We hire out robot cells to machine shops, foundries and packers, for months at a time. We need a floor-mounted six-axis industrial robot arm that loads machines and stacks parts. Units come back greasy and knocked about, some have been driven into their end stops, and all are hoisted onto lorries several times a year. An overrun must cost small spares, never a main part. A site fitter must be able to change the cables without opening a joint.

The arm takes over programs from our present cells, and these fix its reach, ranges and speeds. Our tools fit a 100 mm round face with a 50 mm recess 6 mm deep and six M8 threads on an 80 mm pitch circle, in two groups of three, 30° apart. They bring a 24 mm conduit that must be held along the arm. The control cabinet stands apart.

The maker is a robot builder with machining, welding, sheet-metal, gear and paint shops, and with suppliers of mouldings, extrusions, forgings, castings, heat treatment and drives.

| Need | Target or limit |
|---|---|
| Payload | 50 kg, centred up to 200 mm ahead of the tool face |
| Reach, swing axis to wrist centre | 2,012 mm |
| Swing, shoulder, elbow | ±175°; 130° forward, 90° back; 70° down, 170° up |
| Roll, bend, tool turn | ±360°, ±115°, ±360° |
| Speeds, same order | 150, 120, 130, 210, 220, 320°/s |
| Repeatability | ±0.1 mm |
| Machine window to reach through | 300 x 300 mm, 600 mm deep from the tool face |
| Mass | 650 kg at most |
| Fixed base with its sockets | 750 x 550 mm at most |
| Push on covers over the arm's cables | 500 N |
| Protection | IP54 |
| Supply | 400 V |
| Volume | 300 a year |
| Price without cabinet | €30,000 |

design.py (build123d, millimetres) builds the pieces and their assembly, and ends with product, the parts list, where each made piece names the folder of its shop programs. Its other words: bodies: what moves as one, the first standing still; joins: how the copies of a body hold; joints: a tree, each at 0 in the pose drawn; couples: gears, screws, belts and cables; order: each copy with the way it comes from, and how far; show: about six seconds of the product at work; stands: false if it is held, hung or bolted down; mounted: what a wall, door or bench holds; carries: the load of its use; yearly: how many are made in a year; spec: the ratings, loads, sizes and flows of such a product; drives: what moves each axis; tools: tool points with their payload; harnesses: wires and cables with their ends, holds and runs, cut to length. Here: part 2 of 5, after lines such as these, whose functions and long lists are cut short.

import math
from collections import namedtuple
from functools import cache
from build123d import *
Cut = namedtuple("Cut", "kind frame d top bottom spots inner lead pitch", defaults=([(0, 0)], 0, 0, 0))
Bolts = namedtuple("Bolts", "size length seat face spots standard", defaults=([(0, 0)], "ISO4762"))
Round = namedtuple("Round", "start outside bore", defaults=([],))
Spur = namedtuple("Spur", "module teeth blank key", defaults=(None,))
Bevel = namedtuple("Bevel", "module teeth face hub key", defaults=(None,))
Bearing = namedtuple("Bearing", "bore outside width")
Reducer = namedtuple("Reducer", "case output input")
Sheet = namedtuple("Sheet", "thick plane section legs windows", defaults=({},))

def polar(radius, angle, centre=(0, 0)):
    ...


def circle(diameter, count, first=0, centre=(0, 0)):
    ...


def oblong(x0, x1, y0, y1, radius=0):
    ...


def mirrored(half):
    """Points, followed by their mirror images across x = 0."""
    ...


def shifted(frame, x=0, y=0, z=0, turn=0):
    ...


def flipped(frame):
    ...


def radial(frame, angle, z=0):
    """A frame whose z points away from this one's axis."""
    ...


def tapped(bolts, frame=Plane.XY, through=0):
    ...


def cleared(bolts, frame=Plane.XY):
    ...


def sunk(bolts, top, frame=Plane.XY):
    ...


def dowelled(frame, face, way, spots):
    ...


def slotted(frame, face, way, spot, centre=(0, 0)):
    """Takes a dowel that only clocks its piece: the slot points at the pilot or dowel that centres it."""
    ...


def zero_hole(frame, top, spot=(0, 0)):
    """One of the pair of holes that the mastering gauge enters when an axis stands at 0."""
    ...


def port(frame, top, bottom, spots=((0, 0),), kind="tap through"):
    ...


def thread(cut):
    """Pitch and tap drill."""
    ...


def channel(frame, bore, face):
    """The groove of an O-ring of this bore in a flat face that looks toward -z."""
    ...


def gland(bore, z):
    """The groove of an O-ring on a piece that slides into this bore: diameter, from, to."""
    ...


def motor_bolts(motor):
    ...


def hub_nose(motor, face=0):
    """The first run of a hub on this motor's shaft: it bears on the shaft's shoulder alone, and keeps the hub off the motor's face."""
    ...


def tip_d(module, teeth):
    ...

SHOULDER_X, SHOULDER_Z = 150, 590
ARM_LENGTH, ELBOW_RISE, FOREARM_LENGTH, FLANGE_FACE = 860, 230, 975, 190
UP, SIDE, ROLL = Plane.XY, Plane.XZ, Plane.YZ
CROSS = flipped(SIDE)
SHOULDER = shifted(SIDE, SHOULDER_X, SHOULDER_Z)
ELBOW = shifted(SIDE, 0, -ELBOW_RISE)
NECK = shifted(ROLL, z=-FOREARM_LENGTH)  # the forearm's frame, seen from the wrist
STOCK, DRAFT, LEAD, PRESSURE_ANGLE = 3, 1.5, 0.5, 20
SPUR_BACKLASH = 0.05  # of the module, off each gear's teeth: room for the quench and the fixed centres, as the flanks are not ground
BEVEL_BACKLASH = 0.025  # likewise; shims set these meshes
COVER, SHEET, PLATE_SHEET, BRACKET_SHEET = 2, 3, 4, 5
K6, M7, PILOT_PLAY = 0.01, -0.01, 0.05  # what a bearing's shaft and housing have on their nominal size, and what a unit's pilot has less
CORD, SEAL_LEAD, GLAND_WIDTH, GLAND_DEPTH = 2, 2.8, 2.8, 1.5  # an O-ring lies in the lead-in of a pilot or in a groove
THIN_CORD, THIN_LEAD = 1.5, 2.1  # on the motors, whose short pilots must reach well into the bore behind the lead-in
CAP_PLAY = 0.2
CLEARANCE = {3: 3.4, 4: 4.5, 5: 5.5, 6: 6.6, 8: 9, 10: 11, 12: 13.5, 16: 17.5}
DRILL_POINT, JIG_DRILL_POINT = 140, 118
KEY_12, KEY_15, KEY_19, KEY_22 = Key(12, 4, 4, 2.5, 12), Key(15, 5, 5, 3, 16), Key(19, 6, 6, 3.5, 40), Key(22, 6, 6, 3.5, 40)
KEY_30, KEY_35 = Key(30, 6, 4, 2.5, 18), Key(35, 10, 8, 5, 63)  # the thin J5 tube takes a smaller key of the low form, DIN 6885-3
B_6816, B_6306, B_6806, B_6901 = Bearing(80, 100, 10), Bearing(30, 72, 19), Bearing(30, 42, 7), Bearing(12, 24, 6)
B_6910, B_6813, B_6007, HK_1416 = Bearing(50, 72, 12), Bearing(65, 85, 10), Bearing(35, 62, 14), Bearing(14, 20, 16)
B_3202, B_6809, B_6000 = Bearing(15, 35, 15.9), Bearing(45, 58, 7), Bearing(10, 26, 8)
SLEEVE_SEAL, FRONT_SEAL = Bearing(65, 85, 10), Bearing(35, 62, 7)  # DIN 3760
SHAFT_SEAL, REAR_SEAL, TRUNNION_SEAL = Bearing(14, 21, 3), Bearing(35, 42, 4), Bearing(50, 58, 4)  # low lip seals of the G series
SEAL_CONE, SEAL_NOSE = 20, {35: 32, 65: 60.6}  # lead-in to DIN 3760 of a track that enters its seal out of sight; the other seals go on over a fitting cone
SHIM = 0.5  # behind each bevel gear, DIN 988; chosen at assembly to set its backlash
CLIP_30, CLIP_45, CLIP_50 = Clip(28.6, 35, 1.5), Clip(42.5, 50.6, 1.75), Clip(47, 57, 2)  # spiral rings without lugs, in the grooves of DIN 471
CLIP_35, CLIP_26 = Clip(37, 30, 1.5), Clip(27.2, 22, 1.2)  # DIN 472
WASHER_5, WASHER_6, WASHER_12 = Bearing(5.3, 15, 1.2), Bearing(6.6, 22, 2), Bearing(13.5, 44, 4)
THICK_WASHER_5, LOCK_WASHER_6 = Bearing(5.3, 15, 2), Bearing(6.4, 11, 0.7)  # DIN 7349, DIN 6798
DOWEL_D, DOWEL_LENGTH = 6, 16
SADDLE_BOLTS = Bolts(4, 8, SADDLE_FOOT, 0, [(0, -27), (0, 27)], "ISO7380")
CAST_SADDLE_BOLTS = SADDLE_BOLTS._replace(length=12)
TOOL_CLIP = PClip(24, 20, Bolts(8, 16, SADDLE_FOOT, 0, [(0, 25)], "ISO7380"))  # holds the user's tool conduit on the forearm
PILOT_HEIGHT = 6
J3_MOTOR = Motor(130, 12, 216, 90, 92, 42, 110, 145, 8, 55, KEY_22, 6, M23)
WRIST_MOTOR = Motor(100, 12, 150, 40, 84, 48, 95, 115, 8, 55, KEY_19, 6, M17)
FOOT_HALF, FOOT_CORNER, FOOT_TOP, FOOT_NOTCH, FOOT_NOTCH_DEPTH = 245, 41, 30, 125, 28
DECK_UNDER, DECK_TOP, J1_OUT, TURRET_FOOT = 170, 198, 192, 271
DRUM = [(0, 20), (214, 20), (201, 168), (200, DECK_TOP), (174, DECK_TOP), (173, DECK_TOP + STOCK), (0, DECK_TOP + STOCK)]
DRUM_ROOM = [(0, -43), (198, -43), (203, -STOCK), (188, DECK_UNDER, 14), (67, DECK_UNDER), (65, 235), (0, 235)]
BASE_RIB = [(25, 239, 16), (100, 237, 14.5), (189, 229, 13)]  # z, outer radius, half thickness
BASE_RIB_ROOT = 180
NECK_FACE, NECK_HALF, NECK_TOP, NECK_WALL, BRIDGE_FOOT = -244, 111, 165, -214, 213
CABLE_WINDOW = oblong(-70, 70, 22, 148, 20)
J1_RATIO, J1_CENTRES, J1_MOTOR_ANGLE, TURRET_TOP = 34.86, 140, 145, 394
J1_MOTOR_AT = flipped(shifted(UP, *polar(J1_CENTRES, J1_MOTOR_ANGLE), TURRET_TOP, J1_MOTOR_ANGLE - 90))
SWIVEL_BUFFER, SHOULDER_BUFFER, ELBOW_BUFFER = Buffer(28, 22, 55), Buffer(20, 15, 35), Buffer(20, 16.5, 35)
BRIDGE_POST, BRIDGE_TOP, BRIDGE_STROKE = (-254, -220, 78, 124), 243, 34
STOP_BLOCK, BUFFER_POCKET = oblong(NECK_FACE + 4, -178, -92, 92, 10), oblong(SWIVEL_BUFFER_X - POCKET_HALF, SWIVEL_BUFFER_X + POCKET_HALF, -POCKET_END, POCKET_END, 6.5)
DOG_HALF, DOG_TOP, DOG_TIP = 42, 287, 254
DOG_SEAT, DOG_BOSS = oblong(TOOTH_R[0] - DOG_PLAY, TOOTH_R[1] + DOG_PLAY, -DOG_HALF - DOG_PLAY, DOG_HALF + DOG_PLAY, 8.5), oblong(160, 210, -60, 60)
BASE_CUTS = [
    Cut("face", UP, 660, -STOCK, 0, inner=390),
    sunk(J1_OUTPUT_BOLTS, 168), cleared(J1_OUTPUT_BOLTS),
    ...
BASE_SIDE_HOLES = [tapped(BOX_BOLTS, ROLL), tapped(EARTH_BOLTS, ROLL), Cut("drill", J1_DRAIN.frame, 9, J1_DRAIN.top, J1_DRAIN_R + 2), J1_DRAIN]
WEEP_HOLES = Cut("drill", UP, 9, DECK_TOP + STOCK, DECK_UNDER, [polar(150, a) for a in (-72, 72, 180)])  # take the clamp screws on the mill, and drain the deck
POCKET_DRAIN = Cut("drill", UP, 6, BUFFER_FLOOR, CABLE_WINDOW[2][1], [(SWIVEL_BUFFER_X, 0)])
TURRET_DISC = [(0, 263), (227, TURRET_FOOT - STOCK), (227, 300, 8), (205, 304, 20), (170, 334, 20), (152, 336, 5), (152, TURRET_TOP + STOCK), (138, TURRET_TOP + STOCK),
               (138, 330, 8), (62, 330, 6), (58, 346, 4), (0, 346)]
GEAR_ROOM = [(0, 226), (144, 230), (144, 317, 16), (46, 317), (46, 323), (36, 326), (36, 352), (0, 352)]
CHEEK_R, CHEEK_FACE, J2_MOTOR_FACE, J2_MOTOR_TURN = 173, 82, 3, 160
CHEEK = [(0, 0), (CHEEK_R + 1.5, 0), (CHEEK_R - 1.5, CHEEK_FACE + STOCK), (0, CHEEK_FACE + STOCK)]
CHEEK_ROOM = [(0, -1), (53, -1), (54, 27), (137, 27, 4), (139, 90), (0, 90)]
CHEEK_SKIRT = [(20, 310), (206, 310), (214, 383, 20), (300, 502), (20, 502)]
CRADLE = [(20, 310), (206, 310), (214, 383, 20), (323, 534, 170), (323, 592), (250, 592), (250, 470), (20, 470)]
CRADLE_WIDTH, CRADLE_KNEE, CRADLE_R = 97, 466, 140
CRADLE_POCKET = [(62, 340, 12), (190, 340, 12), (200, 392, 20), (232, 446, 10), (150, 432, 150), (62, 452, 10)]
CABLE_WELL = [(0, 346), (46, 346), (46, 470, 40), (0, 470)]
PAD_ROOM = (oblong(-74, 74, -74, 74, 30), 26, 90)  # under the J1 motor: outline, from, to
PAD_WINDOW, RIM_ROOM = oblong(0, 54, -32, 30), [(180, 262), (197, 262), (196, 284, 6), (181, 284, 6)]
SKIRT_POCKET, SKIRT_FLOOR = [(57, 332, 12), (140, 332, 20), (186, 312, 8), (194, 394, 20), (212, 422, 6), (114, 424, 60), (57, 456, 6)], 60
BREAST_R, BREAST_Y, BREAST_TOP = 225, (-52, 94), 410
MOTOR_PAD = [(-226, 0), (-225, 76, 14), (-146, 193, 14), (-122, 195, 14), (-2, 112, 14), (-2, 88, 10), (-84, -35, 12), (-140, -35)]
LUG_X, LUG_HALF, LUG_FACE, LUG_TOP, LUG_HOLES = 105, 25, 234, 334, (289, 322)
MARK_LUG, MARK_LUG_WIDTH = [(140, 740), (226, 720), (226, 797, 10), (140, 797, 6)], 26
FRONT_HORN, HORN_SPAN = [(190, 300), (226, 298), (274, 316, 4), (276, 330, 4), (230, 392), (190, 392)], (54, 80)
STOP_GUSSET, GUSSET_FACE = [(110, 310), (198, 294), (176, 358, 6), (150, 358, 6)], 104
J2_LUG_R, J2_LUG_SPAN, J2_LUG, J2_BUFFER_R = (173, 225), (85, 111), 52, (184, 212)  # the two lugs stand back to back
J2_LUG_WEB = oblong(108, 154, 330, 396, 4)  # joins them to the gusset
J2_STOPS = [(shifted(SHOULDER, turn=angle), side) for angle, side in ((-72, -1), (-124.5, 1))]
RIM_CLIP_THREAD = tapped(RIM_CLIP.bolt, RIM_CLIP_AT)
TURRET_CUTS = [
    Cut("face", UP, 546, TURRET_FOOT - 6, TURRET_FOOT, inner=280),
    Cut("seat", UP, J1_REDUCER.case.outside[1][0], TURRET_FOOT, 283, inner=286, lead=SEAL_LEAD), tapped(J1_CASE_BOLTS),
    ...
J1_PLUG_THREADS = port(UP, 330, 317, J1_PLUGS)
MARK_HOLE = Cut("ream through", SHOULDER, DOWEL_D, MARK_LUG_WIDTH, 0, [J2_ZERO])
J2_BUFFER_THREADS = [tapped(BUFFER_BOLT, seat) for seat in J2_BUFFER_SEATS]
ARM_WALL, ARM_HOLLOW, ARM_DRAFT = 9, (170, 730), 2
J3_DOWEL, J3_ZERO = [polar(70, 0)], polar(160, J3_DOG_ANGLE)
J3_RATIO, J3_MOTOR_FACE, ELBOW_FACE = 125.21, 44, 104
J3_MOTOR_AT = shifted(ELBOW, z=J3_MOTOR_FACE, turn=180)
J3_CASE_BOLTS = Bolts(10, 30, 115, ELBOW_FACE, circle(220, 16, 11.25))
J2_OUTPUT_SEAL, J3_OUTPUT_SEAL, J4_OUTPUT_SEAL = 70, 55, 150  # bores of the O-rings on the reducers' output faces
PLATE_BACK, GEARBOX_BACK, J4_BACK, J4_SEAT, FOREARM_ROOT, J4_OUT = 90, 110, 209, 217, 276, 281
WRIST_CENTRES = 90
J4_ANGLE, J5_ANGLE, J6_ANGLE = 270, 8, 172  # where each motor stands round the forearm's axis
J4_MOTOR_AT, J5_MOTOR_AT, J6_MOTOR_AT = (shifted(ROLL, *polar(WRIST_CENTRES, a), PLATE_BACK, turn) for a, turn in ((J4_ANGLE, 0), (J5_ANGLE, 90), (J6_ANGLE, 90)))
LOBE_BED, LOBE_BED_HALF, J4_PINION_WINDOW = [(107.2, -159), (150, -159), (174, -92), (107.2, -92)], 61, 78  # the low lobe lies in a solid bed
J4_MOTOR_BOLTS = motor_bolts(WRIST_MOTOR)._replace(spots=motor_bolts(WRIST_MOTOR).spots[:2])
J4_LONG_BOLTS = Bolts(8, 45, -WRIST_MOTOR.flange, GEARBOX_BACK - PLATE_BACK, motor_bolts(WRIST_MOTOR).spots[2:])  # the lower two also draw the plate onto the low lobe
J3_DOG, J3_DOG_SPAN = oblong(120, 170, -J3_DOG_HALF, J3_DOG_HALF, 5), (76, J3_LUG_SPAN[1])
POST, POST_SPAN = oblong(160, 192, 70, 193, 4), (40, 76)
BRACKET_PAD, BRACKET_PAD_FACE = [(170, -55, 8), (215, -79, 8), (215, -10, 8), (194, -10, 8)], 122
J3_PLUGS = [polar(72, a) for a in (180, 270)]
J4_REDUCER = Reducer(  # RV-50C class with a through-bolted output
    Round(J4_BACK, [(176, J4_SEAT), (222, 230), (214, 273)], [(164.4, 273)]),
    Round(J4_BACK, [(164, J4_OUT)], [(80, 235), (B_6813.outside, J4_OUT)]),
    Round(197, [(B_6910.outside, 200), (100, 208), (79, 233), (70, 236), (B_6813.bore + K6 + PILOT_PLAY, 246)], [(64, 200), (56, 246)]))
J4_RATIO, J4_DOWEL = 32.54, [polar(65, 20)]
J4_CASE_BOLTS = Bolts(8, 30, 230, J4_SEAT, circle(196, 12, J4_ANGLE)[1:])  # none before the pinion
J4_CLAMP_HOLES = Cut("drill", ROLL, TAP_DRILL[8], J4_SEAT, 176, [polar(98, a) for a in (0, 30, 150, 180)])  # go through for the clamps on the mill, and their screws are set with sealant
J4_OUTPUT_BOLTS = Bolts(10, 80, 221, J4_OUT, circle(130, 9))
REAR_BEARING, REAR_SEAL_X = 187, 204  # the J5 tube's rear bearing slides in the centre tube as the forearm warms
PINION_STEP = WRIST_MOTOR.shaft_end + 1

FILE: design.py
# The long J4 pinion runs in a bearing of its own, right behind its teeth. The outer ring slides in a quill that is pressed into the motor plate
PINION_BEARING, QUILL_FLANGE = 75, 9
QUILL_END = PINION_BEARING + B_6007.width
PINION_QUILL = Round(PILOT_HEIGHT + LEAD, [(94, QUILL_FLANGE), (J4_PINION_WINDOW + 0.07, GEARBOX_BACK - PLATE_BACK), (69, QUILL_END)], [(63, PINION_BEARING - 2), (B_6007.outside, QUILL_END)])
J4_PINION = Spur(2, 27, Round(PILOT_HEIGHT, [hub_nose(WRIST_MOTOR), (33, PINION_BEARING - 1), (B_6007.bore + K6, QUILL_END), (42, 91), (tip_d(2, 27), 109)], [(19, PINION_STEP), (25, 109)]), KEY_19)
J5_PINION = Spur(2, 38, Round(PILOT_HEIGHT, [hub_nose(WRIST_MOTOR), (34, 67), (tip_d(2, 38), 84)], [(19, PINION_STEP), (25, 84)]), KEY_19)
J6_PINION = Spur(2, 43, Round(PILOT_HEIGHT, [hub_nose(WRIST_MOTOR), (34, 44), (tip_d(2, 43), 61)], [(19, PINION_STEP), (25, 61)]), KEY_19)
PLATE_R, PLATE_LOBE, PLATE_LOBE_CORNER = 118, (116, 104), 12
PLATE_BOLTS = Bolts(8, 25, 99, GEARBOX_BACK, [polar(107, a) for a in (52, 77, 103, 128, 214, 236, 304, 326)])
PLATE_DOWELS, PLATE_PLUGS = [polar(107, a) for a in (115, 315)], [(0, 20), (62, -58)]
STAY_BOLTS = Bolts(6, 12, PLATE_BACK - SHEET, PLATE_BACK, mirrored([(48, 82)]), "ISO7380")
PLATE_SADDLE = flipped(shifted(ROLL, 0, 81, PLATE_BACK))
SHELF_TOP, SHELF_DROP, SHELF_X = 208, 74, (26, 162)
SHELF_HALF = POST_SPAN[1] + SHEET
SHELF_SIDE = [(0, SHELF_X[0]), (36, SHELF_X[0] + 2, 3), (36, 150, 4), (SHELF_DROP, 178, 4), (48, 205, 4), (8, SHELF_X[1]), (0, SHELF_X[1])]
SHELF_NOTCH = 18  # between the posts
SHELF_DECK = [(SHELF_HALF + p[0], *p[1:]) for p in mirrored([(SHELF_HALF, SHELF_X[0]), (SHELF_HALF, SHELF_X[1]), (POST_SPAN[0], SHELF_X[1], 3), (POST_SPAN[0], SHELF_X[1] - SHELF_NOTCH, 4)])]
SHELF = Sheet(SHEET, Plane((0, 0, SHELF_TOP), (0, 1, 0), (0, 0, -1)), [(-SHELF_HALF, SHELF_DROP), (-SHELF_HALF, 0), (SHELF_HALF, 0), (SHELF_HALF, SHELF_DROP)],
              [[(SHELF_DROP - p[0], *p[1:]) for p in SHELF_SIDE], SHELF_DECK, SHELF_SIDE])
STAY_SIDE, STAY_DEPTH = (102, 198), 46
STAY = Sheet(SHEET, Plane((PLATE_BACK, 0, 0), (0, -1, 0), (-1, 0, 0)), [(-POST_SPAN[1], STAY_DEPTH), (-POST_SPAN[1], 0), (POST_SPAN[1], 0), (POST_SPAN[1], STAY_DEPTH)],
             [STAY_SIDE, [(POST_SPAN[1] + p[0], *p[1:]) for p in mirrored([(22, 122, 4), (22, 70, 4), (66, 70, 4), (66, 102), (76, 102), (76, 160)])], STAY_SIDE])
SHELF_BOLTS = [Bolts(6, 12, s * SHELF_HALF, s * POST_SPAN[1], [(171, 176), (181, 156)], "ISO7380") for s in (1, -1)]
SHELF_STAY_BOLTS = [Bolts(6, 12, s * SHELF_HALF, s * POST_SPAN[1], [(60, 186)], "ISO7380") for s in (1, -1)]
ELBOW_BRACKET_AT = shifted(SIDE, 255, -97, BRACKET_PAD_FACE, -28)
ELBOW_BRACKET_REACH = 200
ELBOW_BRACKET = Sheet(BRACKET_SHEET, ELBOW_BRACKET_AT, [(-94, 0), (0, 0), (0, ELBOW_BRACKET_REACH), (-112, ELBOW_BRACKET_REACH)], [
    [(0, 0, 5), (94, 0), (94, 68), (24, 68, 5), (0, 40, 5)],
    [(0, 0), (172, 0, 8), (172, -96, 3), (200, -96), (200, 76), (187, 76), (168, 113, 10), (58, 113, 14), (50, 68, 12), (0, 68)],
    [(0, -96), (62, -98, 5), (112, -44, 5), (64, -8, 6), (62, 76, 4), (0, 76)]])
ELBOW_BRACKET_BOLTS = Bolts(8, 16, BRACKET_SHEET, 0, [(-64, 11), (-78, 37), (-84, 11)])
ELBOW_SADDLE = flipped(shifted(ELBOW_BRACKET_AT, -68, -53, ELBOW_BRACKET_REACH - BRACKET_SHEET, 58))
ELBOW_TIE_HOLE = Cut("drill", ELBOW_BRACKET_AT, 6, ELBOW_BRACKET_REACH, ELBOW_BRACKET_REACH - BRACKET_SHEET, [(-38, 5)])
ELBOW_CUTS = [
    Cut("pocket", ELBOW, 264, J3_DOG_SPAN[1], ELBOW_FACE, inner=186), Cut("seat", ELBOW, 200, ELBOW_FACE, 85, inner=154, lead=SEAL_LEAD), tapped(J3_CASE_BOLTS, ELBOW),
    Cut("seat", ELBOW, J3_MOTOR.pilot, 70, J3_MOTOR_FACE - STOCK, inner=100), Cut("ream through", ELBOW, DOWEL_D, *J3_DOG_SPAN[::-1], [J3_ZERO]),
    Cut("recess", ELBOW_BRACKET_AT, 0, 8, 0, oblong(-95, -30, -14, 70, 11)), tapped(ELBOW_BRACKET_BOLTS, ELBOW_BRACKET_AT),
    *(cut for b in SHELF_BOLTS for cut in (Cut("pocket", SIDE, 76, b.seat, b.face, [(176, 165)]), tapped(b, SIDE))),
    Cut("recess", J3_MOTOR_AT, 0, -STOCK, 0, oblong(-68, 88, -68, 88, 30)), Cut("lead", J3_MOTOR_AT, J3_MOTOR.pilot, 0, THIN_LEAD, lead=THIN_LEAD), tapped(motor_bolts(J3_MOTOR), J3_MOTOR_AT),
    port(ELBOW, J3_MOTOR_FACE, 70, J3_PLUGS),
    Cut("face", ROLL, 232, J4_SEAT + 5, J4_SEAT, inner=164), Cut("seat", ROLL, J4_REDUCER.case.outside[0][0], J4_SEAT, J4_BACK - 1, inner=166, lead=SEAL_LEAD), tapped(J4_CASE_BOLTS, ROLL), J4_CLAMP_HOLES,
    Cut("face", ROLL, 239, GEARBOX_BACK - 4, GEARBOX_BACK, inner=186),
    Cut("face", ROLL, 120, GEARBOX_BACK - 4, GEARBOX_BACK, [polar(WRIST_CENTRES, a) for a in (J5_ANGLE, J6_ANGLE)], inner=90),
    Cut("flat", J4_MOTOR_AT, 0, J4_LONG_BOLTS.face - 4, J4_LONG_BOLTS.face, oblong(-56, 130, -54, 9, 31.5)),
    Cut("spot", J4_MOTOR_AT, 26, J4_LONG_BOLTS.face - 4, J4_LONG_BOLTS.face, J4_LONG_BOLTS.spots[:1]),
    tapped(PLATE_BOLTS, ROLL), tapped(J4_LONG_BOLTS, J4_MOTOR_AT), dowelled(ROLL, GEARBOX_BACK, 1, PLATE_DOWELS[1:]), slotted(ROLL, GEARBOX_BACK, 1, *PLATE_DOWELS)]
J4_ZEROS = [zero_hole(UP, 125, (195, 0)), zero_hole(UP, 94.5, (300, 0))]  # in the housing and in the forearm
MOTOR_PLATE_CUTS = [
    *(cut for at in (J5_MOTOR_AT, J6_MOTOR_AT) for cut in (
        Cut("seat", at, WRIST_MOTOR.pilot, 0, GEARBOX_BACK - PLATE_BACK + LEAD, inner=WRIST_MOTOR.pilot - 4, lead=THIN_LEAD), tapped(motor_bolts(WRIST_MOTOR), at))),
    Cut("seat", J4_MOTOR_AT, WRIST_MOTOR.pilot, 0, QUILL_FLANGE, inner=J4_PINION_WINDOW - 4, lead=THIN_LEAD),
    Cut("seat", J4_MOTOR_AT, J4_PINION_WINDOW, QUILL_FLANGE, GEARBOX_BACK - PLATE_BACK + LEAD, inner=J4_PINION_WINDOW - 4), tapped(J4_MOTOR_BOLTS, J4_MOTOR_AT), cleared(J4_LONG_BOLTS._replace(seat=0), J4_MOTOR_AT),
    sunk(PLATE_BOLTS, PLATE_BACK, ROLL), cleared(PLATE_BOLTS._replace(seat=PLATE_BACK), ROLL), Cut("ream through", ROLL, DOWEL_D, PLATE_BACK, GEARBOX_BACK, PLATE_DOWELS),
    port(ROLL, PLATE_BACK, GEARBOX_BACK, PLATE_PLUGS), tapped(STAY_BOLTS, ROLL), tapped(CAST_SADDLE_BOLTS, PLATE_SADDLE)]

# ---------------------------------------------------------------- forearm and its shafts

WRIST_JOINT, TUBE_BEARING = FOREARM_LENGTH - 130, FOREARM_LENGTH - 89
FOREARM = [(0, 270), (101, FOREARM_ROOT - STOCK), (100, 284, 3), (96, 287, 3), (92, 317, 5), (84, 320, 3), (83, 328, 3), (79, 331, 3), (71, 386, 4), (61, 392, 5), (48, 530, 300),
           (48, WRIST_JOINT - 15, 2), (65, WRIST_JOINT - 14.5, 4), (65, WRIST_JOINT + STOCK), (39, WRIST_JOINT + 4, 3), (39, TUBE_BEARING + STOCK), (0, TUBE_BEARING + 4)]
FOREARM_ROOM = [(0, 220), (42, 221), (42, 312, 8), (68, 330, 10), (60, 378, 10), (51, 388, 10), (40, 530), (40, 815, 10), (29, 835, 10), (29, 939), (0, 940)]
FOREARM_RIB, FOREARM_RIB_HALF = [(316, 87), (398, 77), (560, 45)], (15, 11)  # x, radius; half width at root and crest
FOREARM_PADS, PAD_HALF = [(368, 89), (548, 74), (722, 74)], 15  # x, height as cast: for the user's tool conduit
KEEL_PAD = [(336, -60), (378, -60), (372, -89, 4), (342, -89, 4)]  # on the lower rib
WRIST_BOLTS = Bolts(8, 25, WRIST_JOINT - 13, WRIST_JOINT, circle(113, 8, 22.5))
WRIST_DOWEL, FRONT_SEAL_X = [(56, 0)], TUBE_BEARING - 13
FOREARM_CUTS = [
    Cut("face", ROLL, 208, FOREARM_ROOT - 5, FOREARM_ROOT, inner=80), Cut("spigot", ROLL, 262, FOREARM_ROOT - 5, FOREARM_ROOT + 9, inner=200),
    Cut("seat", ROLL, J4_REDUCER.output.outside[0][0], FOREARM_ROOT, J4_OUT, inner=80, lead=1), channel(ROLL, J4_OUTPUT_SEAL, J4_OUT), tapped(J4_OUTPUT_BOLTS, ROLL), slotted(ROLL, J4_OUT, 1, *J4_DOWEL),
    Cut("pocket", ROLL, 110, J4_OUT, 294, inner=80),
    Cut("pocket", ROLL, 84, TUBE_BEARING + 4, TUBE_BEARING - SHIM, inner=54), Cut("seat", ROLL, FRONT_SEAL.outside, TUBE_BEARING - SHIM, FRONT_SEAL_X, inner=54, lead=LEAD),
    Cut("spigot", ROLL, 136, TUBE_BEARING - SHIM, WRIST_JOINT, inner=71.96, lead=1), dowelled(ROLL, WRIST_JOINT, -1, WRIST_DOWEL),
    Cut("drill", ROLL, CLEARANCE[8], WRIST_JOINT, WRIST_BOLTS.seat - 2, WRIST_BOLTS.spots), Cut("back face", ROLL, 136, WRIST_BOLTS.seat, WRIST_BOLTS.seat - 4, inner=99)]
TOOL_CLIP_SEATS = [shifted(UP, x, -TOOL_CLIP.bolt.spots[0][1], top - 2) for x, top in FOREARM_PADS]  # milled flat, as the pads are cast with draft
PAD_CUTS = [cut for seat in TOOL_CLIP_SEATS for cut in (Cut("pocket", seat, 44, STOCK, 0, TOOL_CLIP.bolt.spots), tapped(TOOL_CLIP.bolt, seat))]
TUBE_END, MITRE_FRONT, MITRE_BACK = FOREARM_LENGTH - 25, 16, 31
NUT_FACE = FOREARM_LENGTH - MITRE_BACK
SHAFT_BEARINGS = (158, NUT_FACE - B_6901.width)
SHAFT_SEALS, STEADY_X = (165, SHAFT_BEARINGS[1] - 3.5), 720
SEAL_RING = Bearing(30, FRONT_SEAL.bore, 17)  # the front seal's hard track
# A ring nut clamps seal ring, bearing, shim and bevel pinion against the tube's shoulder, whatever the shim; the pinion slides on its seat
TUBE_THREAD, THREAD_RELIEF = Cut("tap", UP, 30, TUBE_END, NUT_FACE, pitch=1), (28.4, NUT_FACE - 3, NUT_FACE - 1)
TUBE_NUT = Round(NUT_FACE, [(38, TUBE_END)], [(TUBE_THREAD.d, TUBE_END)])
NUT_SLOTS = [Cut("recess", shifted(UP, turn=turn), 0, TUBE_END, TUBE_END - 1.5, oblong(-24, 24, -2.5, 2.5, 2)) for turn in (45, 135)]
J5_TUBE = Round(154, [(30 + K6, REAR_BEARING + B_6806.width), (REAR_SEAL.bore, 212), (36, TUBE_BEARING - SEAL_RING.width), (30 + K6, TUBE_BEARING + B_6306.width),
                      (29.98, NUT_FACE - 2), (29.95, TUBE_END)],
                [(24 + M7, 164.3), (SHAFT_SEAL.outside, SHAFT_SEALS[0] + SHAFT_SEAL.width), (19, STEADY_X - 2), (HK_1416.outside, STEADY_X + HK_1416.width), (20.5, SHAFT_SEALS[1]),
                 (SHAFT_SEAL.outside, SHAFT_BEARINGS[1]), (24 + M7, TUBE_END)])  # of tube that is sold straightened to 0.3 a metre
TUBE_KEYS, TUBE_CLIP = (176, FOREARM_LENGTH - 54), 158 - CLIP_30.width
# Hardened and ground shafting, straight to 0.2 a metre, with 2.5 of room in the tube. It runs to 2850 rpm, and with the needle bearing that steadies it whirls at 7000
J6_SHAFT = Round(135.5, [(12 + K6, SHAFT_BEARINGS[0] + B_6901.width), (HK_1416.bore, SHAFT_BEARINGS[1]), (12 + K6, FOREARM_LENGTH - MITRE_FRONT - 0.5)])
MITRE_KEY_Z = 24
SHAFT_KEYS = (146, FOREARM_LENGTH - MITRE_KEY_Z)
SHAFT_BOLTS = [Bolts(5, 12, 135 - WASHER_5.width, 135.5, standard="ISO7380"),
               Bolts(5, 12, FOREARM_LENGTH - MITRE_FRONT + WASHER_5.width, FOREARM_LENGTH - MITRE_FRONT - 0.5, standard="ISO7380")]

# ---------------------------------------------------------------- wrist

J5_BEVEL_PINION = Bevel(3, 20, 10, Round(34, [(42, 70 - SHIM)], [(40, MITRE_BACK), (30, 70 - SHIM)]), KEY_30)
J5_BEVEL_WHEEL = Bevel(3, 20, 10, Round(34, [(30, 52 - SHIM)], [(15, 52 - SHIM)]), KEY_15)
MITRE_GEAR = Bevel(2.5, 16, 8, Round(23, [(19, MITRE_BACK - SHIM)], [(12, MITRE_BACK - SHIM)]), KEY_12)
CROSS_BEARING, GEAR_FLOOR, SPUR_FACE, CASE_FACE, COUNTER_X = 40, 64, 76, 83, 93
CROSS_CLIP = CROSS_BEARING + B_3202.width
MITRE_SHAFT = Bevel(2.5, 16, 8, Round(23, [(20, CROSS_BEARING - SHIM), (15 + K6, SPUR_FACE - 0.5)]))
WRIST_SPUR, COUNTER_GEAR = (Spur(1.5, teeth, Round(CROSS_CLIP, [(24, 66), (tip_d(1.5, teeth), SPUR_FACE)], [(15, SPUR_FACE)]), KEY_15) for teeth in (36, 24))
IDLER = Spur(1.5, 32, Round(65, [(tip_d(1.5, 32), 77.5)], [(22, 66.5), (26 + M7, 77.5)]))
CASE_INNER, IDLER_SEAT, IDLER_BEARING = 52, 12, 66.5
IDLER_PIN = Round(CASE_INNER, [(IDLER_SEAT + 0.03, GEAR_FLOOR), (15, IDLER_BEARING), (B_6000.bore + K6, 74.2)])  # pressed through the whole wall, and tapped for its screw
IDLER_BOLT = Bolts(5, 12, IDLER_BEARING + B_6000.width + THICK_WASHER_5.width, IDLER_PIN.outside[-1][1], standard="ISO7380")
SPUR_KEY_Z, SPUR_BOLT = 66, Bolts(6, 12, SPUR_FACE + WASHER_6.width, SPUR_FACE - 0.5, standard="ISO7380")
COUNTER, IDLER_AT = shifted(CROSS, COUNTER_X), shifted(CROSS, IDLER.module * (WRIST_SPUR.teeth + IDLER.teeth) / 2)
J5_SEAT, J5_OUT, TRUNNION = 66, 130, 51
TRUNNION_RING, TRUNNION_BOSS = Round(44, [(TRUNNION_SEAL.bore, TRUNNION)], [(B_6809.bore - 0.02, TRUNNION)]), (35, 46)  # the seal's hard track; radius and face of the boss that holds the seal
J5_REDUCER = Reducer(  # strain wave unit size 40 with input shaft
    Round(58, [(110, J5_SEAT), (160, 82), (127, 124)], [(21, 70), (100.4, 124)]),
    Round(71, [(100, J5_OUT)], [(96, 104)]),
    Round(25.5, [(15, 52), (20, 72), (95, 90)]))
J5_RATIO, J5_KEY_Z, J5_WHEEL_FRONT, J5_DOWEL = 80, 42, 25, [polar(42, 22.5)]
J5_INPUT_BOLT = Bolts(6, 12, J5_WHEEL_FRONT - WASHER_6.width, 25.5, standard="ISO7380")
J5_CASE_BOLTS = Bolts(8, 30, 82, J5_SEAT, circle(144, 12, 15))
J5_OUTPUT_BOLTS = Bolts(10, 25, 141, J5_OUT, circle(68, 8))
WRIST_BARREL = [(0, -68), (27, -67), (27, -50, 2), (56, -49, 8), (56, 50, 3), (80, 51, 2), (80, J5_SEAT + STOCK), (0, 71)]
WRIST_NECK = [(0, -135), (65, -133), (65, -117, 2), (44, -116, 5), (43, -20), (0, -20)]
WRIST_BARREL_ROOM = [(0, -35), (44, -35, 8), (44, 104), (0, 105)]
WRIST_NECK_ROOM = [(0, -171), (33, -170), (33, -90), (31, -72), (31, 0), (0, 0)]
WRIST_PORTS = [port(UP, side * 56, side * 43) for side in (1, -1)]  # each grease room has a way in and a way out
TILT_PORTS = [port(UP, 74, 40, [(102, 0)]), port(UP, -46, -31, [(25, 73.5)])]
J5_ZEROS = [zero_hole(UP, 80, (0, -58)), zero_hole(UP, 119.5, (0, -104))]  # in the wrist housing and in the side housing
J6_ZEROS = [zero_hole(radial(ROLL, 45, 116), 74), zero_hole(radial(UP, 45, 184), 50)]  # in the tilting body and in the flange
WRIST_CUTS = [
    Cut("face", ROLL, 136, -135, -130, inner=62), Cut("pocket", ROLL, 66.5, -130, -26, inner=60), Cut("seat", ROLL, B_6306.outside, -130, -70, inner=66, lead=SEAL_LEAD),
    tapped(WRIST_BOLTS, NECK, through=14), slotted(NECK, WRIST_JOINT, 1, *WRIST_DOWEL),
    Cut("face", SIDE, 166, J5_SEAT + 5, J5_SEAT, inner=84), Cut("seat", SIDE, 110, J5_SEAT, 57, inner=84, lead=SEAL_LEAD), tapped(J5_CASE_BOLTS, SIDE, through=16),
    Cut("pocket", CROSS, 60, 68, GEAR_FLOOR), Cut("spigot sunk", CROSS, 90, GEAR_FLOOR, TRUNNION_RING.start, inner=B_6809.bore + K6, lead=LEAD),
    Cut("pocket", CROSS, 29, GEAR_FLOOR, 34), Cut("seat", CROSS, B_3202.outside + M7, GEAR_FLOOR, CROSS_BEARING, inner=29, lead=LEAD),
    Cut("groove", CROSS, CLIP_35.groove, CROSS_CLIP + 1.6, CROSS_CLIP, inner=35), Cut("back face", CROSS, 47, TRUNNION + B_6809.width + 1.85, TRUNNION + B_6809.width, inner=CLIP_45.groove)]
J6_SEAT, J6_OUT, WEB_FACE, WEB_HALF, WEB_BACK = 136, 178, 108, 71, 85
J6_REDUCER = Reducer(  # strain wave unit size 32 with input shaft
    Round(126, [(110, J6_SEAT), (142, 152), (117, 172)], [(18, 131), (84.4, 172)]),
    Round(132, [(84, 172.5), (107, J6_OUT)], [(80, 152)]),
    Round(COUNTER_X + MITRE_FRONT + 0.5, [(12, COUNTER_X + MITRE_BACK), (17, 133), (79, 147)]))
J6_RATIO, J6_DOWEL = 80, [(36, 0)]
J6_INPUT_BOLT = Bolts(5, 12, COUNTER_X + MITRE_FRONT - WASHER_5.width, J6_REDUCER.input.start, standard="ISO7380")
J6_CASE_BOLTS = Bolts(5, 20, 146, J6_SEAT, circle(129, 12, 15))
NOSE = [(0, 50), (74, 50), (74, 128, 4), (71, 133), (71, J6_SEAT + STOCK), (0, 141)]
NOSE_RELIEF = [(40, -80), (88, -80), (60, -20, 10), (59, 0), (60, 20, 10), (88, 80), (40, 80)]  # room for the neck at both ends of J5
FLANGE_RELIEF, WEB_BLEND = 47, 4
WEB_NOSE = (126, 128)  # x of the web's front at its edges and in its middle, where it meets the nose
CASE_ENDS = (47, 40)  # radii of the gear case round the cross shaft and the counter shaft
GEAR_POCKET = oblong(-31, COUNTER_X + 29, -31, 31, 29)
NOSE_ROOM, NOSE_MOUTH = (oblong(-35, 29, -40, 40, 20), 80), oblong(0, 52, 128, 168)  # outline and floor
GEAR_POCKET_ROOM = oblong(STOCK - 31, COUNTER_X + 29 - STOCK, STOCK - 31, 31 - STOCK, 29 - STOCK)
GEAR_COVER_BOLTS = Bolts(4, 10, CASE_FACE + SHEET, CASE_FACE, [(-39, 0), *((x, s * z) for x, z in ((0, 39), (50, 37), (100, 35)) for s in (1, -1))], "ISO7380")
SIDE_R, SIDE_RIM = 120, 124
SIDE_BOLTS = Bolts(8, 25, 115, WEB_FACE, [polar(104, a) for a in (-24, -12, 0, 12, 24)])
SIDE_DOWELS = [(94, -57), (94, 57)]
TILT_CUTS = [
    Cut("face", ROLL, 148, J6_SEAT + 5, J6_SEAT), Cut("seat", ROLL, 110, J6_SEAT, 125, lead=SEAL_LEAD), Cut("recess", ROLL, 0, 125, COUNTER_X - 24, oblong(-38, 32, -25, 25, 11)), tapped(J6_CASE_BOLTS, ROLL),
    Cut("flat", CROSS, 0, CASE_FACE + 5, CASE_FACE, oblong(-50, 136, -50, 50)), Cut("recess", CROSS, 0, CASE_FACE, GEAR_FLOOR, GEAR_POCKET),
    Cut("seat", CROSS, B_6809.outside + M7, GEAR_FLOOR, TRUNNION_BOSS[1] - 1, lead=LEAD), Cut("pocket", COUNTER, 29, GEAR_FLOOR, 30),
    Cut("drill", COUNTER, 6, GEAR_FLOOR, 30, [(20, -14), (20, 14)]),  # grease passes from the gear case to the nose
    Cut("seat", COUNTER, B_3202.outside + M7, GEAR_FLOOR, CROSS_BEARING, inner=29, lead=LEAD), Cut("groove", COUNTER, CLIP_35.groove, CROSS_CLIP + 1.6, CROSS_CLIP, inner=35),
    Cut("ream through", IDLER_AT, IDLER_SEAT, GEAR_FLOOR, CASE_INNER), tapped(GEAR_COVER_BOLTS, CROSS),
    Cut("flat", SIDE, 0, WEB_FACE + STOCK, WEB_FACE, oblong(80, 124, -75, 75)), tapped(SIDE_BOLTS, SIDE), dowelled(SIDE, WEB_FACE, -1, SIDE_DOWELS[1:]), slotted(SIDE, WEB_FACE, -1, *SIDE_DOWELS)]
SIDE_HOUSING = [(0, 127), (66, 127, 2), (67, 95, 2), (83, 95, 2), (84, 85, 2), (119, 85, 5), (SIDE_R, SIDE_RIM + STOCK), (93, SIDE_RIM + STOCK, 2), (92.5, 131), (74.5, 131, 2), (73.5, 144), (0, 144)]
WRIST_COVER = [(0, 178), (65, 178, 3), (66.5, 158, 2), (82, 156, 3), (85, 152), (SIDE_R - 0.2, 128, 3), (SIDE_R, SIDE_RIM - STOCK), (0, SIDE_RIM - STOCK)]
WRIST_COVER_ROOM = [(0, 100), (84, 100), (86, SIDE_RIM - STOCK), (85, 140, 6), (74, 150, 4), (61, 152, 3), (59, 172, 4), (0, 172)]
WRIST_COVER_BOLTS = Bolts(5, 40, 91, SIDE_RIM, [polar(98, a) for a in (55, 105, 145, 215, 255, 305)])  # from behind
SIDE_CUTS = [
    Cut("pocket", SIDE, 156, 144, J5_OUTPUT_BOLTS.seat), cleared(J5_OUTPUT_BOLTS, SIDE),
    Cut("spigot", SIDE, 196, 131, 128, inner=156), Cut("spigot", SIDE, 250, 128, SIDE_RIM, inner=175.9, lead=LEAD),
    sunk(SIDE_BOLTS, SIDE_RIM, SIDE), cleared(SIDE_BOLTS, SIDE),
    Cut("seat", SIDE, 100, 127, J5_OUT, lead=LEAD), Cut("recess", SIDE, 0, 85, WEB_FACE, oblong(WEB_BACK - 3, 134, -WEB_HALF - 3, WEB_HALF + 3, 5)),
    dowelled(SIDE, WEB_FACE, 1, SIDE_DOWELS), slotted(SIDE, J5_OUT, 1, *J5_DOWEL),
    sunk(WRIST_COVER_BOLTS, 85, SIDE), cleared(WRIST_COVER_BOLTS, SIDE)]
WRIST_COVER_CUTS = [Cut("face", SIDE, 250, SIDE_RIM - STOCK, SIDE_RIM, inner=166), Cut("seat", SIDE, 176, SIDE_RIM, 129, inner=166, lead=LEAD), tapped(WRIST_COVER_BOLTS, SIDE)]

# Tool flange: diameters of ISO 9409-1 size 80 (outside 100, pitch circle 80, M8, recess 50 H7); unlike the standard's, its six threads stand in two groups, with no pin hole
FLANGE_SPIGOT, FLANGE_RECESS = 170, FLANGE_FACE - 6
TOOL_FLANGE = Round(FLANGE_SPIGOT + 0.3, [(55.97, J6_OUT), (100, FLANGE_FACE)], [(0, FLANGE_RECESS), (50, FLANGE_FACE)])  # its rim bears on the reducer, and its spigot only centres it
TOOL_HOLES = [polar(40, 90 * side + a) for side in (1, -1) for a in (-30, 0, 30)]
FLANGE_BOLTS = Bolts(8, 16, 175.5, FLANGE_SPIGOT, circle(34, 6))
FLANGE_CUTS = [Cut("tap through", UP, 8, FLANGE_FACE, J6_OUT, TOOL_HOLES), sunk(FLANGE_BOLTS, FLANGE_RECESS), cleared(FLANGE_BOLTS), slotted(UP, J6_OUT, 1, *J6_DOWEL)]
FLANGE_CAP = Round(FLANGE_RECESS, [(50 - CAP_PLAY, FLANGE_FACE)], [(42, FLANGE_FACE - 2)])  # shuts the recess until a tool is fitted
FLANGE_GLAND = gland(50, FLANGE_RECESS + 2.8)


# ---------------------------------------------------------------- features

def path(points):
    """A closed outline as (start, middle of the arc or None, end); a third number rounds that corner."""
    corners = []
    for before, here, after in zip([points[-1], *points], points, [*points[1:], points[0]]):
        at = Vector(here[:2])
        a, b = (Vector(before[:2]) - at).normalized(), (Vector(after[:2]) - at).normalized()
        if len(here) < 3 or not here[2]:
            corners.append((at, None, at))
            continue
        half = math.acos(a.dot(b)) / 2
        back = here[2] / math.tan(half)
        corners.append((at + a * back, at + (a + b).normalized() * (here[2] / math.sin(half) - here[2]), at + b * back))
    runs = [run for this, following in zip(corners, [*corners[1:], corners[0]]) for run in (this, (this[2], None, following[0]))]
    return [run for run in runs if (run[2] - run[0]).length > 1e-6]


def drawn(runs, plane=UP):
    with BuildSketch(plane) as face:
        with BuildLine() as line:
            add([Edge.make_line(a, b) if middle is None else Edge.make_three_point_arc(a, middle, b) for a, middle, b in runs])
        make_face()
    return face.sketch


def sketch(points, plane=UP):
    return drawn(path(points), plane)


def spin(points, frame=UP, mode=Mode.ADD):
    """Revolves an outline of (radius, z) about the frame's z."""
    return revolve(sketch(points, Plane(frame.origin, frame.x_dir, -frame.y_dir)), Axis(frame.origin, frame.z_dir), mode=mode)


def slab(points, frame, start, end, draft=0, edge=0, mode=Mode.ADD):
    """Extrudes an outline from start to end along the frame's z, with draft, and rounds its far edge."""
    way = frame.z_dir * math.copysign(1, end - start)
    plane, points = (frame.offset(start), points) if end > start else (flipped(frame.offset(start)), [(p[0], -p[1], *p[2:]) for p in points])
    with BuildPart() as lump:
        extrude(sketch(points, plane), abs(end - start), taper=draft)
        if edge:
            fillet(lump.faces().sort_by(Axis((0, 0, 0), way))[-1].edges(), edge)
    add(lump.part, mode=mode)


def steps(start, runs, side=1, sharp=0):
    """(radius, z) along a stepped outside (side 1) or bore (-1), with a lead-in on each outer corner but those of diameter sharp."""
    points, free = [], 0 if side > 0 else 1000
    for (before, z0), (d, z1), (after, _) in zip([(free, start), *runs], runs, [*runs[1:], (free, 0)]):
        first, last = (min(LEAD, max(side * (d - other) / (2 if abs(d - other) <= 2 * LEAD else 4), 0)) * (d not in (0, sharp)) for other in (before, after))
        points += [(d / 2 - side * first, z0), (d / 2, z0 + first), (d / 2, z1 - last), (d / 2 - side * last, z1)]
    return list(dict.fromkeys(points))


def profile(piece, sharp=0):
    """Outside and bore of a round piece, both from its start to its end."""
    end = piece.outside[-1][1]
    bore = piece.bore if piece.bore and piece.bore[-1][1] == end else [*piece.bore, (0, end)]
    return steps(piece.start, piece.outside, 1, sharp), steps(piece.start, bore, -1)

def led_in(outside, seal, end):
    """An outside on which a cone takes the place of the chamfer at this end of a seal's track."""
    track, nose = seal.bore / 2, SEAL_NOSE[seal.bore] / 2
    length = (track - nose) / math.tan(math.radians(SEAL_CONE))
    moved = {(track - LEAD, end): (nose, end), (track, end - LEAD): (track, end - length), (track, end + LEAD): (track, end + length)}
    return [moved.get(corner, corner) for corner in outside]


def turned(piece, sharp=0):
    outside, bore = profile(piece, sharp)
    spin(outside + bore[::-1])


def cut_outline(cut):
    """(radius, depth) of what a round cut takes away."""
    r, depth, lead = cut.d / 2, abs(cut.top - cut.bottom), cut.lead
    if cut.kind in ("tap", "ream"):
        core, past = (thread(cut)[1] / 2, 2 * thread(cut)[0]) if cut.kind == "tap" else (r - 0.1, 1)
        return [(0, 0), (r, 0), (r, depth), (core, depth), (core, depth + past), (0, depth + past + core / math.tan(math.radians(DRILL_POINT / 2)))]
    if cut.kind == "ream jig":
        return [(0, 0), (r, 0), (r, depth), (r - 0.1, depth), (0, depth + (r - 0.1) / math.tan(math.radians(JIG_DRILL_POINT / 2)))]
    if cut.kind in ("spigot", "spigot sunk", "back face", "channel"):
        return [(cut.inner / 2 - lead, 0), (r, 0), (r, depth), (cut.inner / 2, depth), (cut.inner / 2, lead)]
    return [(0, 0), (r + lead, 0), (r, lead), (r, depth), (0, depth)]


def machine(cuts):
    """Faces, seats, pockets, slots, holes and threads."""
    tools = []
    for cut in cuts:
        if cut.kind in ("flat", "recess"):
            tools.append(extrude(sketch(cut.spots, cut.frame.offset(cut.bottom)), cut.top - cut.bottom, mode=Mode.PRIVATE))
            continue
        if cut.kind == "slot":
            with BuildSketch(cut.frame.offset(cut.bottom)) as slot:
                SlotCenterToCenter(math.dist(*cut.spots), cut.d)
            tools.append(extrude(slot.sketch, cut.top - cut.bottom, mode=Mode.PRIVATE))
            continue
        way = math.copysign(1, cut.top - cut.bottom)
        tool = spin([(r, cut.top - way * depth) for r, depth in dict.fromkeys(cut_outline(cut))], mode=Mode.PRIVATE)
        tools += [cut.frame.location * Pos(*spot) * tool for spot in cut.spots]
    add(tools, mode=Mode.SUBTRACT)


def grooved(groove):
    d, z0, z1 = groove
    spin(oblong(d / 2, d, z0, z1), mode=Mode.SUBTRACT)


def key_seat(key, z):
    with BuildSketch(Plane((key.shaft / 2 - key.depth, 0, z), (0, 0, 1), (1, 0, 0))) as slot:
        SlotOverall(key.length, key.width)
    extrude(slot.sketch, key.height, mode=Mode.SUBTRACT)


def keyway_top(key):
    return key.shaft / 2 - key.depth + key.height + 0.3


def keyway(key, start, end):
    slab(oblong(0, keyway_top(key), -key.width / 2, key.width / 2), UP, start, end, mode=Mode.SUBTRACT)


def span(start, runs, diameter):
    """From where to where the first run of that diameter goes."""
    return next((z0, z1) for (_, z0), (d, z1) in zip([(0, start), *runs], runs) if d == diameter)


def flank(module, teeth, backlash):
    """(radius, half the tooth's angle) at the root, and at the foot, middle and tip of the involute."""
    pitch = module * teeth / 2
    base, root, tip = pitch * math.cos(math.radians(PRESSURE_ANGLE)), pitch - 1.25 * module, pitch + module
    involute = lambda r: math.tan(math.acos(base / r)) - math.acos(base / r)
    half = lambda r: math.degrees((math.pi / 2 - backlash) / teeth + involute(pitch) - involute(max(r, base)))
    foot = max(root, base)
    return [(r, half(r)) for r in (root, foot, (foot + tip) / 2, tip)]


def spur_gear(gear):
    """Blank, teeth and keyway; a tooth lies on +x."""
    outer = tip_d(gear.module, gear.teeth)
    (root, at_root), *curve = flank(gear.module, gear.teeth, SPUR_BACKLASH)
    runs, pitch = [], 360 / gear.teeth
    for k in range(gear.teeth):
        up, down = ([polar(r, k * pitch + side * half) for r, half in curve] for side in (-1, 1))
        start, end = polar(root, k * pitch - at_root), polar(root, k * pitch + at_root)
        runs += [tuple(up), (up[2], polar(outer / 2, k * pitch), down[2]), tuple(down[::-1]), (end, None, polar(root, (k + 1) * pitch - at_root))]
        runs += [(start, None, up[0]), (down[0], None, end)] * (curve[0][0] > root)
    z0, z1 = span(gear.blank.start, gear.blank.outside, outer)
    web = 2 * root - gear.module / 5
    turned(gear.blank._replace(outside=[(web if d == outer else d, z) for d, z in gear.blank.outside]), sharp=web)
    if gear.key:
        keyway(gear.key, gear.blank.start, gear.blank.outside[-1][1])
    with BuildSketch(UP.offset(z0)) as rim:
        add(drawn(runs))
        Circle(root - gear.module, mode=Mode.SUBTRACT)
    extrude(rim.sketch, z1 - z0)


def bevel_profile(gear):
    """Outside and bore of a mitre gear's blank, from its toe to the end of its hub."""
    pitch, lean = gear.module * gear.teeth / 2, gear.module / math.sqrt(2)
    toe = 1 - gear.face / (pitch * math.sqrt(2))
    front = math.ceil(toe * (pitch + 1.25 * lean))
    back = gear.hub.start
    cone = [(front * (pitch + lean) / (pitch - lean), front), (pitch + lean, pitch - lean), (2 * pitch - back, back)]
    hub = steps(back - 1, [(1000, back), *gear.hub.outside], sharp=1000)[2:]
    return cone + hub, profile(gear.hub._replace(start=front))[1]


def bevel_gap(gear):
    """One flank of the gap on +x as (x, y) at z = 1, from root to tip; the gap is a cone from the apex."""
    pitch, virtual = gear.module * gear.teeth / 2, gear.teeth * math.sqrt(2)
    points = [polar(r, 180 / virtual - half) for r, half in flank(gear.module, virtual, BEVEL_BACKLASH)]
    rises = [((x - pitch * math.sqrt(2)) / math.sqrt(2), y) for x, y in points]
    return [((pitch + rise) / (pitch - rise), y / (pitch - rise)) for rise, y in rises]


def bevel_gear(gear):
    """Blank, teeth and keyway; a gap lies on +x."""
    outside, bore = bevel_profile(gear)
    spin(outside + bore[::-1])
    sections = []
    for z in (outside[0][1] - 1, gear.hub.start):
        (root, foot, middle, tip), (root2, foot2, middle2, tip2) = ([(x * z, side * y * z) for x, y in bevel_gap(gear)] for side in (1, -1))
        out, out2 = ((1.2 * x, 1.2 * y) for x, y in (tip, tip2))
        sections.append(drawn([(root, None, foot), (foot, middle, tip), (tip, None, out), (out, None, out2), (out2, None, tip2), (tip2, middle2, foot2), (foot2, None, root2), (root2, None, root)], UP.offset(z)))
    gap = loft(sections, ruled=True, mode=Mode.PRIVATE)
    with PolarLocations(0, gear.teeth):
        add(gap, mode=Mode.SUBTRACT)
    if gear.key:
        keyway(gear.key, bore[0][1], bore[-1][1])


def legs(sheet):
    """For each leg of a folded sheet: its plane, its outline between the bends, where it starts and ends, and the angle of the next bend."""
    ways = [Vector(b[0] - a[0], 0, b[1] - a[1]) for a, b in zip(sheet.section, sheet.section[1:])]
    angles = [0, *(math.degrees(math.atan2(b.cross(a).Y, a.dot(b))) for a, b in zip(ways, ways[1:])), 0]
    backs = [sheet.thick * (2 if a > 0 else 1) * math.tan(math.radians(abs(a) / 2)) for a in angles]
    found = []
    for k, (corner, way, leg) in enumerate(zip(sheet.section, ways, sheet.legs)):
        start, end = backs[k], way.length - backs[k + 1]
        points = oblong(start, end, *leg) if isinstance(leg, tuple) else [(min(max(p[0], start), end), *p[1:]) for p in leg]
        found.append((Plane((corner[0], 0, corner[1]), way, way.cross(Vector(0, 1, 0))), points, start, end, angles[k + 1]))
    return found


def bend_span(leg, following):
    edges = [[p[1] for p in points if abs(p[0] - u) < 1e-6] for points, u in ((leg[1], leg[3]), (following[1], following[2]))]
    return max(map(min, edges)), min(map(max, edges))


def own(cuts, frame):
    """Cuts given in a link, as seen from a piece that stands at frame."""
    return [cut._replace(frame=Plane(frame.location.inverse() * cut.frame.location)) for cut in cuts]


def folded(sheet):
    """Legs, windows and bends."""
    found = legs(sheet)
    for k, (plane, points, _, end, angle) in enumerate(found):
        slab(points, plane, 0, sheet.thick)
        for window in sheet.windows.get(k, []):
            slab(window, plane, 0, sheet.thick, mode=Mode.SUBTRACT)
        if angle:
            edge = sketch(oblong(*bend_span(found[k], found[k + 1]), 0, sheet.thick), Plane(plane.from_local_coords((end, 0, 0)), plane.y_dir, plane.x_dir))
            centre = plane.from_local_coords((end, 0, sheet.thick * (2 if angle > 0 else -1)))
            revolve(edge, Axis(centre, plane.y_dir * -angle), abs(angle))


def saddle_threads(sheet, *saddles):
    return [tapped(SADDLE_BOLTS, at, through=sheet.thick) for at in saddles]


def beam(rows, wall=0):
    """A smooth loft along the lower arm; its wide faces are crowned for draft."""
    sections = []
    for z, half, outer, inner, edge in rows:
        half, outer, inner, edge = half - wall, outer - wall, inner + wall, edge - wall
        crown = half * math.tan(math.radians(ARM_DRAFT)) / 2
        sections.append(sketch(mirrored([(0, -outer - crown), (half, crown - outer, edge), (half, -inner - crown, edge), (0, crown - inner)]), UP.offset(z)))
    loft(sections)


# ---------------------------------------------------------------- castings: the skin as cast, the room that the cores keep, and the machined piece

@cache
def base_skin():
    with BuildPart() as skin:
        edge = [(FOOT_HALF - FOOT_NOTCH_DEPTH, FOOT_NOTCH - FOOT_NOTCH_DEPTH), (FOOT_HALF, FOOT_NOTCH), (FOOT_HALF, FOOT_HALF - FOOT_CORNER)]
        side = [*((x, -y) for x, y in edge[::-1]), *edge]
        quarters = [*side, *((-y, x) for x, y in side), *((max(-x, NECK_FACE), -y) for x, y in side), *((y, -x) for x, y in side)]
        slab([(*p, 6) for p in quarters], UP, -STOCK, FOOT_TOP, DRAFT, 3)
        spin(DRUM)
        with BuildPart(mode=Mode.PRIVATE) as rib:
            loft([sketch(oblong(BASE_RIB_ROOT, r, -half, half, 8), UP.offset(z)) for z, r, half in BASE_RIB], ruled=True)
            fillet(rib.faces().sort_by(Axis.Z)[-1].edges(), 6)
        with PolarLocations(0, 4, 45):
            add(rib.part)
        fillet(skin.edges(Select.NEW), 4)
        slab(oblong(NECK_FACE - 8, NECK_WALL, -NECK_HALF, NECK_HALF), UP, -STOCK, BRIDGE_FOOT + STOCK, 1.1)
        slab(oblong(NECK_FACE + 4, -150, 2 - NECK_HALF, NECK_HALF - 2), UP, -STOCK, NECK_TOP, 1.1, 8)
        slab(STOP_BLOCK, UP, NECK_TOP - 10, BRIDGE_FOOT + STOCK, DRAFT)
        slab(oblong(-NECK_HALF - 1, NECK_HALF + 1, -STOCK - 1, BRIDGE_TOP), ROLL, NECK_FACE, NECK_FACE - 9, mode=Mode.SUBTRACT)
    return skin.part


@cache
def base_room():
    with BuildPart() as room:
        spin(DRUM_ROOM)
        slab(CABLE_WINDOW, ROLL, NECK_FACE - 30, -120)
    return room.part


def make_base():
    with BuildPart() as base:
        add(base_skin())
        add(base_room(), mode=Mode.SUBTRACT)
        machine([*BASE_CUTS, *BASE_SIDE_HOLES, WEEP_HOLES, POCKET_DRAIN])
    return base.part


@cache
def turret_skin():
    with BuildPart() as cradle:  # the trough under the J2 motor
        slab(CRADLE, SIDE, 0, -CRADLE_WIDTH, DRAFT)
        slab([(0, SHOULDER_Z), (CRADLE_WIDTH + 1, CRADLE_KNEE), (CRADLE_WIDTH + 1, SHOULDER_Z + 10), (0, SHOULDER_Z + 10)], ROLL, 0, 400, mode=Mode.SUBTRACT)
        spin([(0, 0), (CRADLE_R, 0), (CRADLE_R + 4, -100), (0, -100)], SHOULDER, Mode.SUBTRACT)
        slab(CRADLE_POCKET, SIDE, -CRADLE_WIDTH, 0, DRAFT, mode=Mode.SUBTRACT)
    with BuildPart() as breast:
        spin([(BREAST_R - 34, 290), (BREAST_R, 290), (BREAST_R, BREAST_TOP), (BREAST_R - 12, BREAST_TOP)])
        slab(oblong(0, 300, *BREAST_Y), UP, 280, 420, mode=Mode.INTERSECT)
    with BuildPart() as skin:
        slab(CHEEK_SKIRT, SIDE, 0, CHEEK_FACE - 0.5, DRAFT, 4)
        spin(CHEEK, shifted(SHOULDER, turn=180))
        spin(CHEEK_ROOM, SHOULDER, Mode.SUBTRACT)
        add(cradle.part)
        add(breast.part)
        spin(CABLE_WELL, mode=Mode.SUBTRACT)
        spin(TURRET_DISC)
        slab(MOTOR_PAD, UP, TURRET_FOOT - 2, TURRET_TOP + 4)
        for x in (-LUG_X, LUG_X):
            for side in (1, -1):
                slab(oblong(x - LUG_HALF, x + LUG_HALF, TURRET_FOOT - 2.5, LUG_TOP, 8), SIDE, side * 125, side * (LUG_FACE + STOCK), 1.1)
        slab(MARK_LUG, SIDE, 0, MARK_LUG_WIDTH, DRAFT, 3)
        slab(FRONT_HORN, SIDE, *HORN_SPAN, DRAFT)
        slab(STOP_GUSSET, SIDE, 70, GUSSET_FACE, DRAFT, 3)
        slab(SKIRT_POCKET, SIDE, -CRADLE_WIDTH - 3, SKIRT_FLOOR, edge=5, mode=Mode.SUBTRACT)
        slab(J2_LUG_WEB, SIDE, SKIRT_FLOOR + 2, GUSSET_FACE - 1)
        for (frame, side), stock, draft in zip(J2_STOPS, (STOCK, 0), (DRAFT, 0)):  # the front buffers' seat is milled, and a core casts the rear one to size
            lug = oblong(*J2_LUG_R, *sorted((side * (SHOULDER_BUFFER.length - stock), side * (SHOULDER_BUFFER.length + J2_LUG))), 3)
            slab(lug, frame, SKIRT_FLOOR + 2, J2_LUG_SPAN[1], draft, 1.5)
    return skin.part


@cache
def turret_room():
    with BuildPart() as room:
        spin(GEAR_ROOM)
        spin(RIM_ROOM)
        slab(DOG_BOSS, UP, TURRET_FOOT - 10, DOG_TOP, mode=Mode.SUBTRACT)
        slab(PAD_ROOM[0], J1_MOTOR_AT, *PAD_ROOM[1:], edge=6)
        spin(PAD_WINDOW, J1_MOTOR_AT)
    return room.part


def make_turret():
    with BuildPart() as turret:
        add(turret_skin())
        add(turret_room(), mode=Mode.SUBTRACT)
        machine([*TURRET_CUTS, J1_PLUG_THREADS, MARK_HOLE, *J2_BUFFER_THREADS, RIM_CLIP_THREAD])
    return turret.part
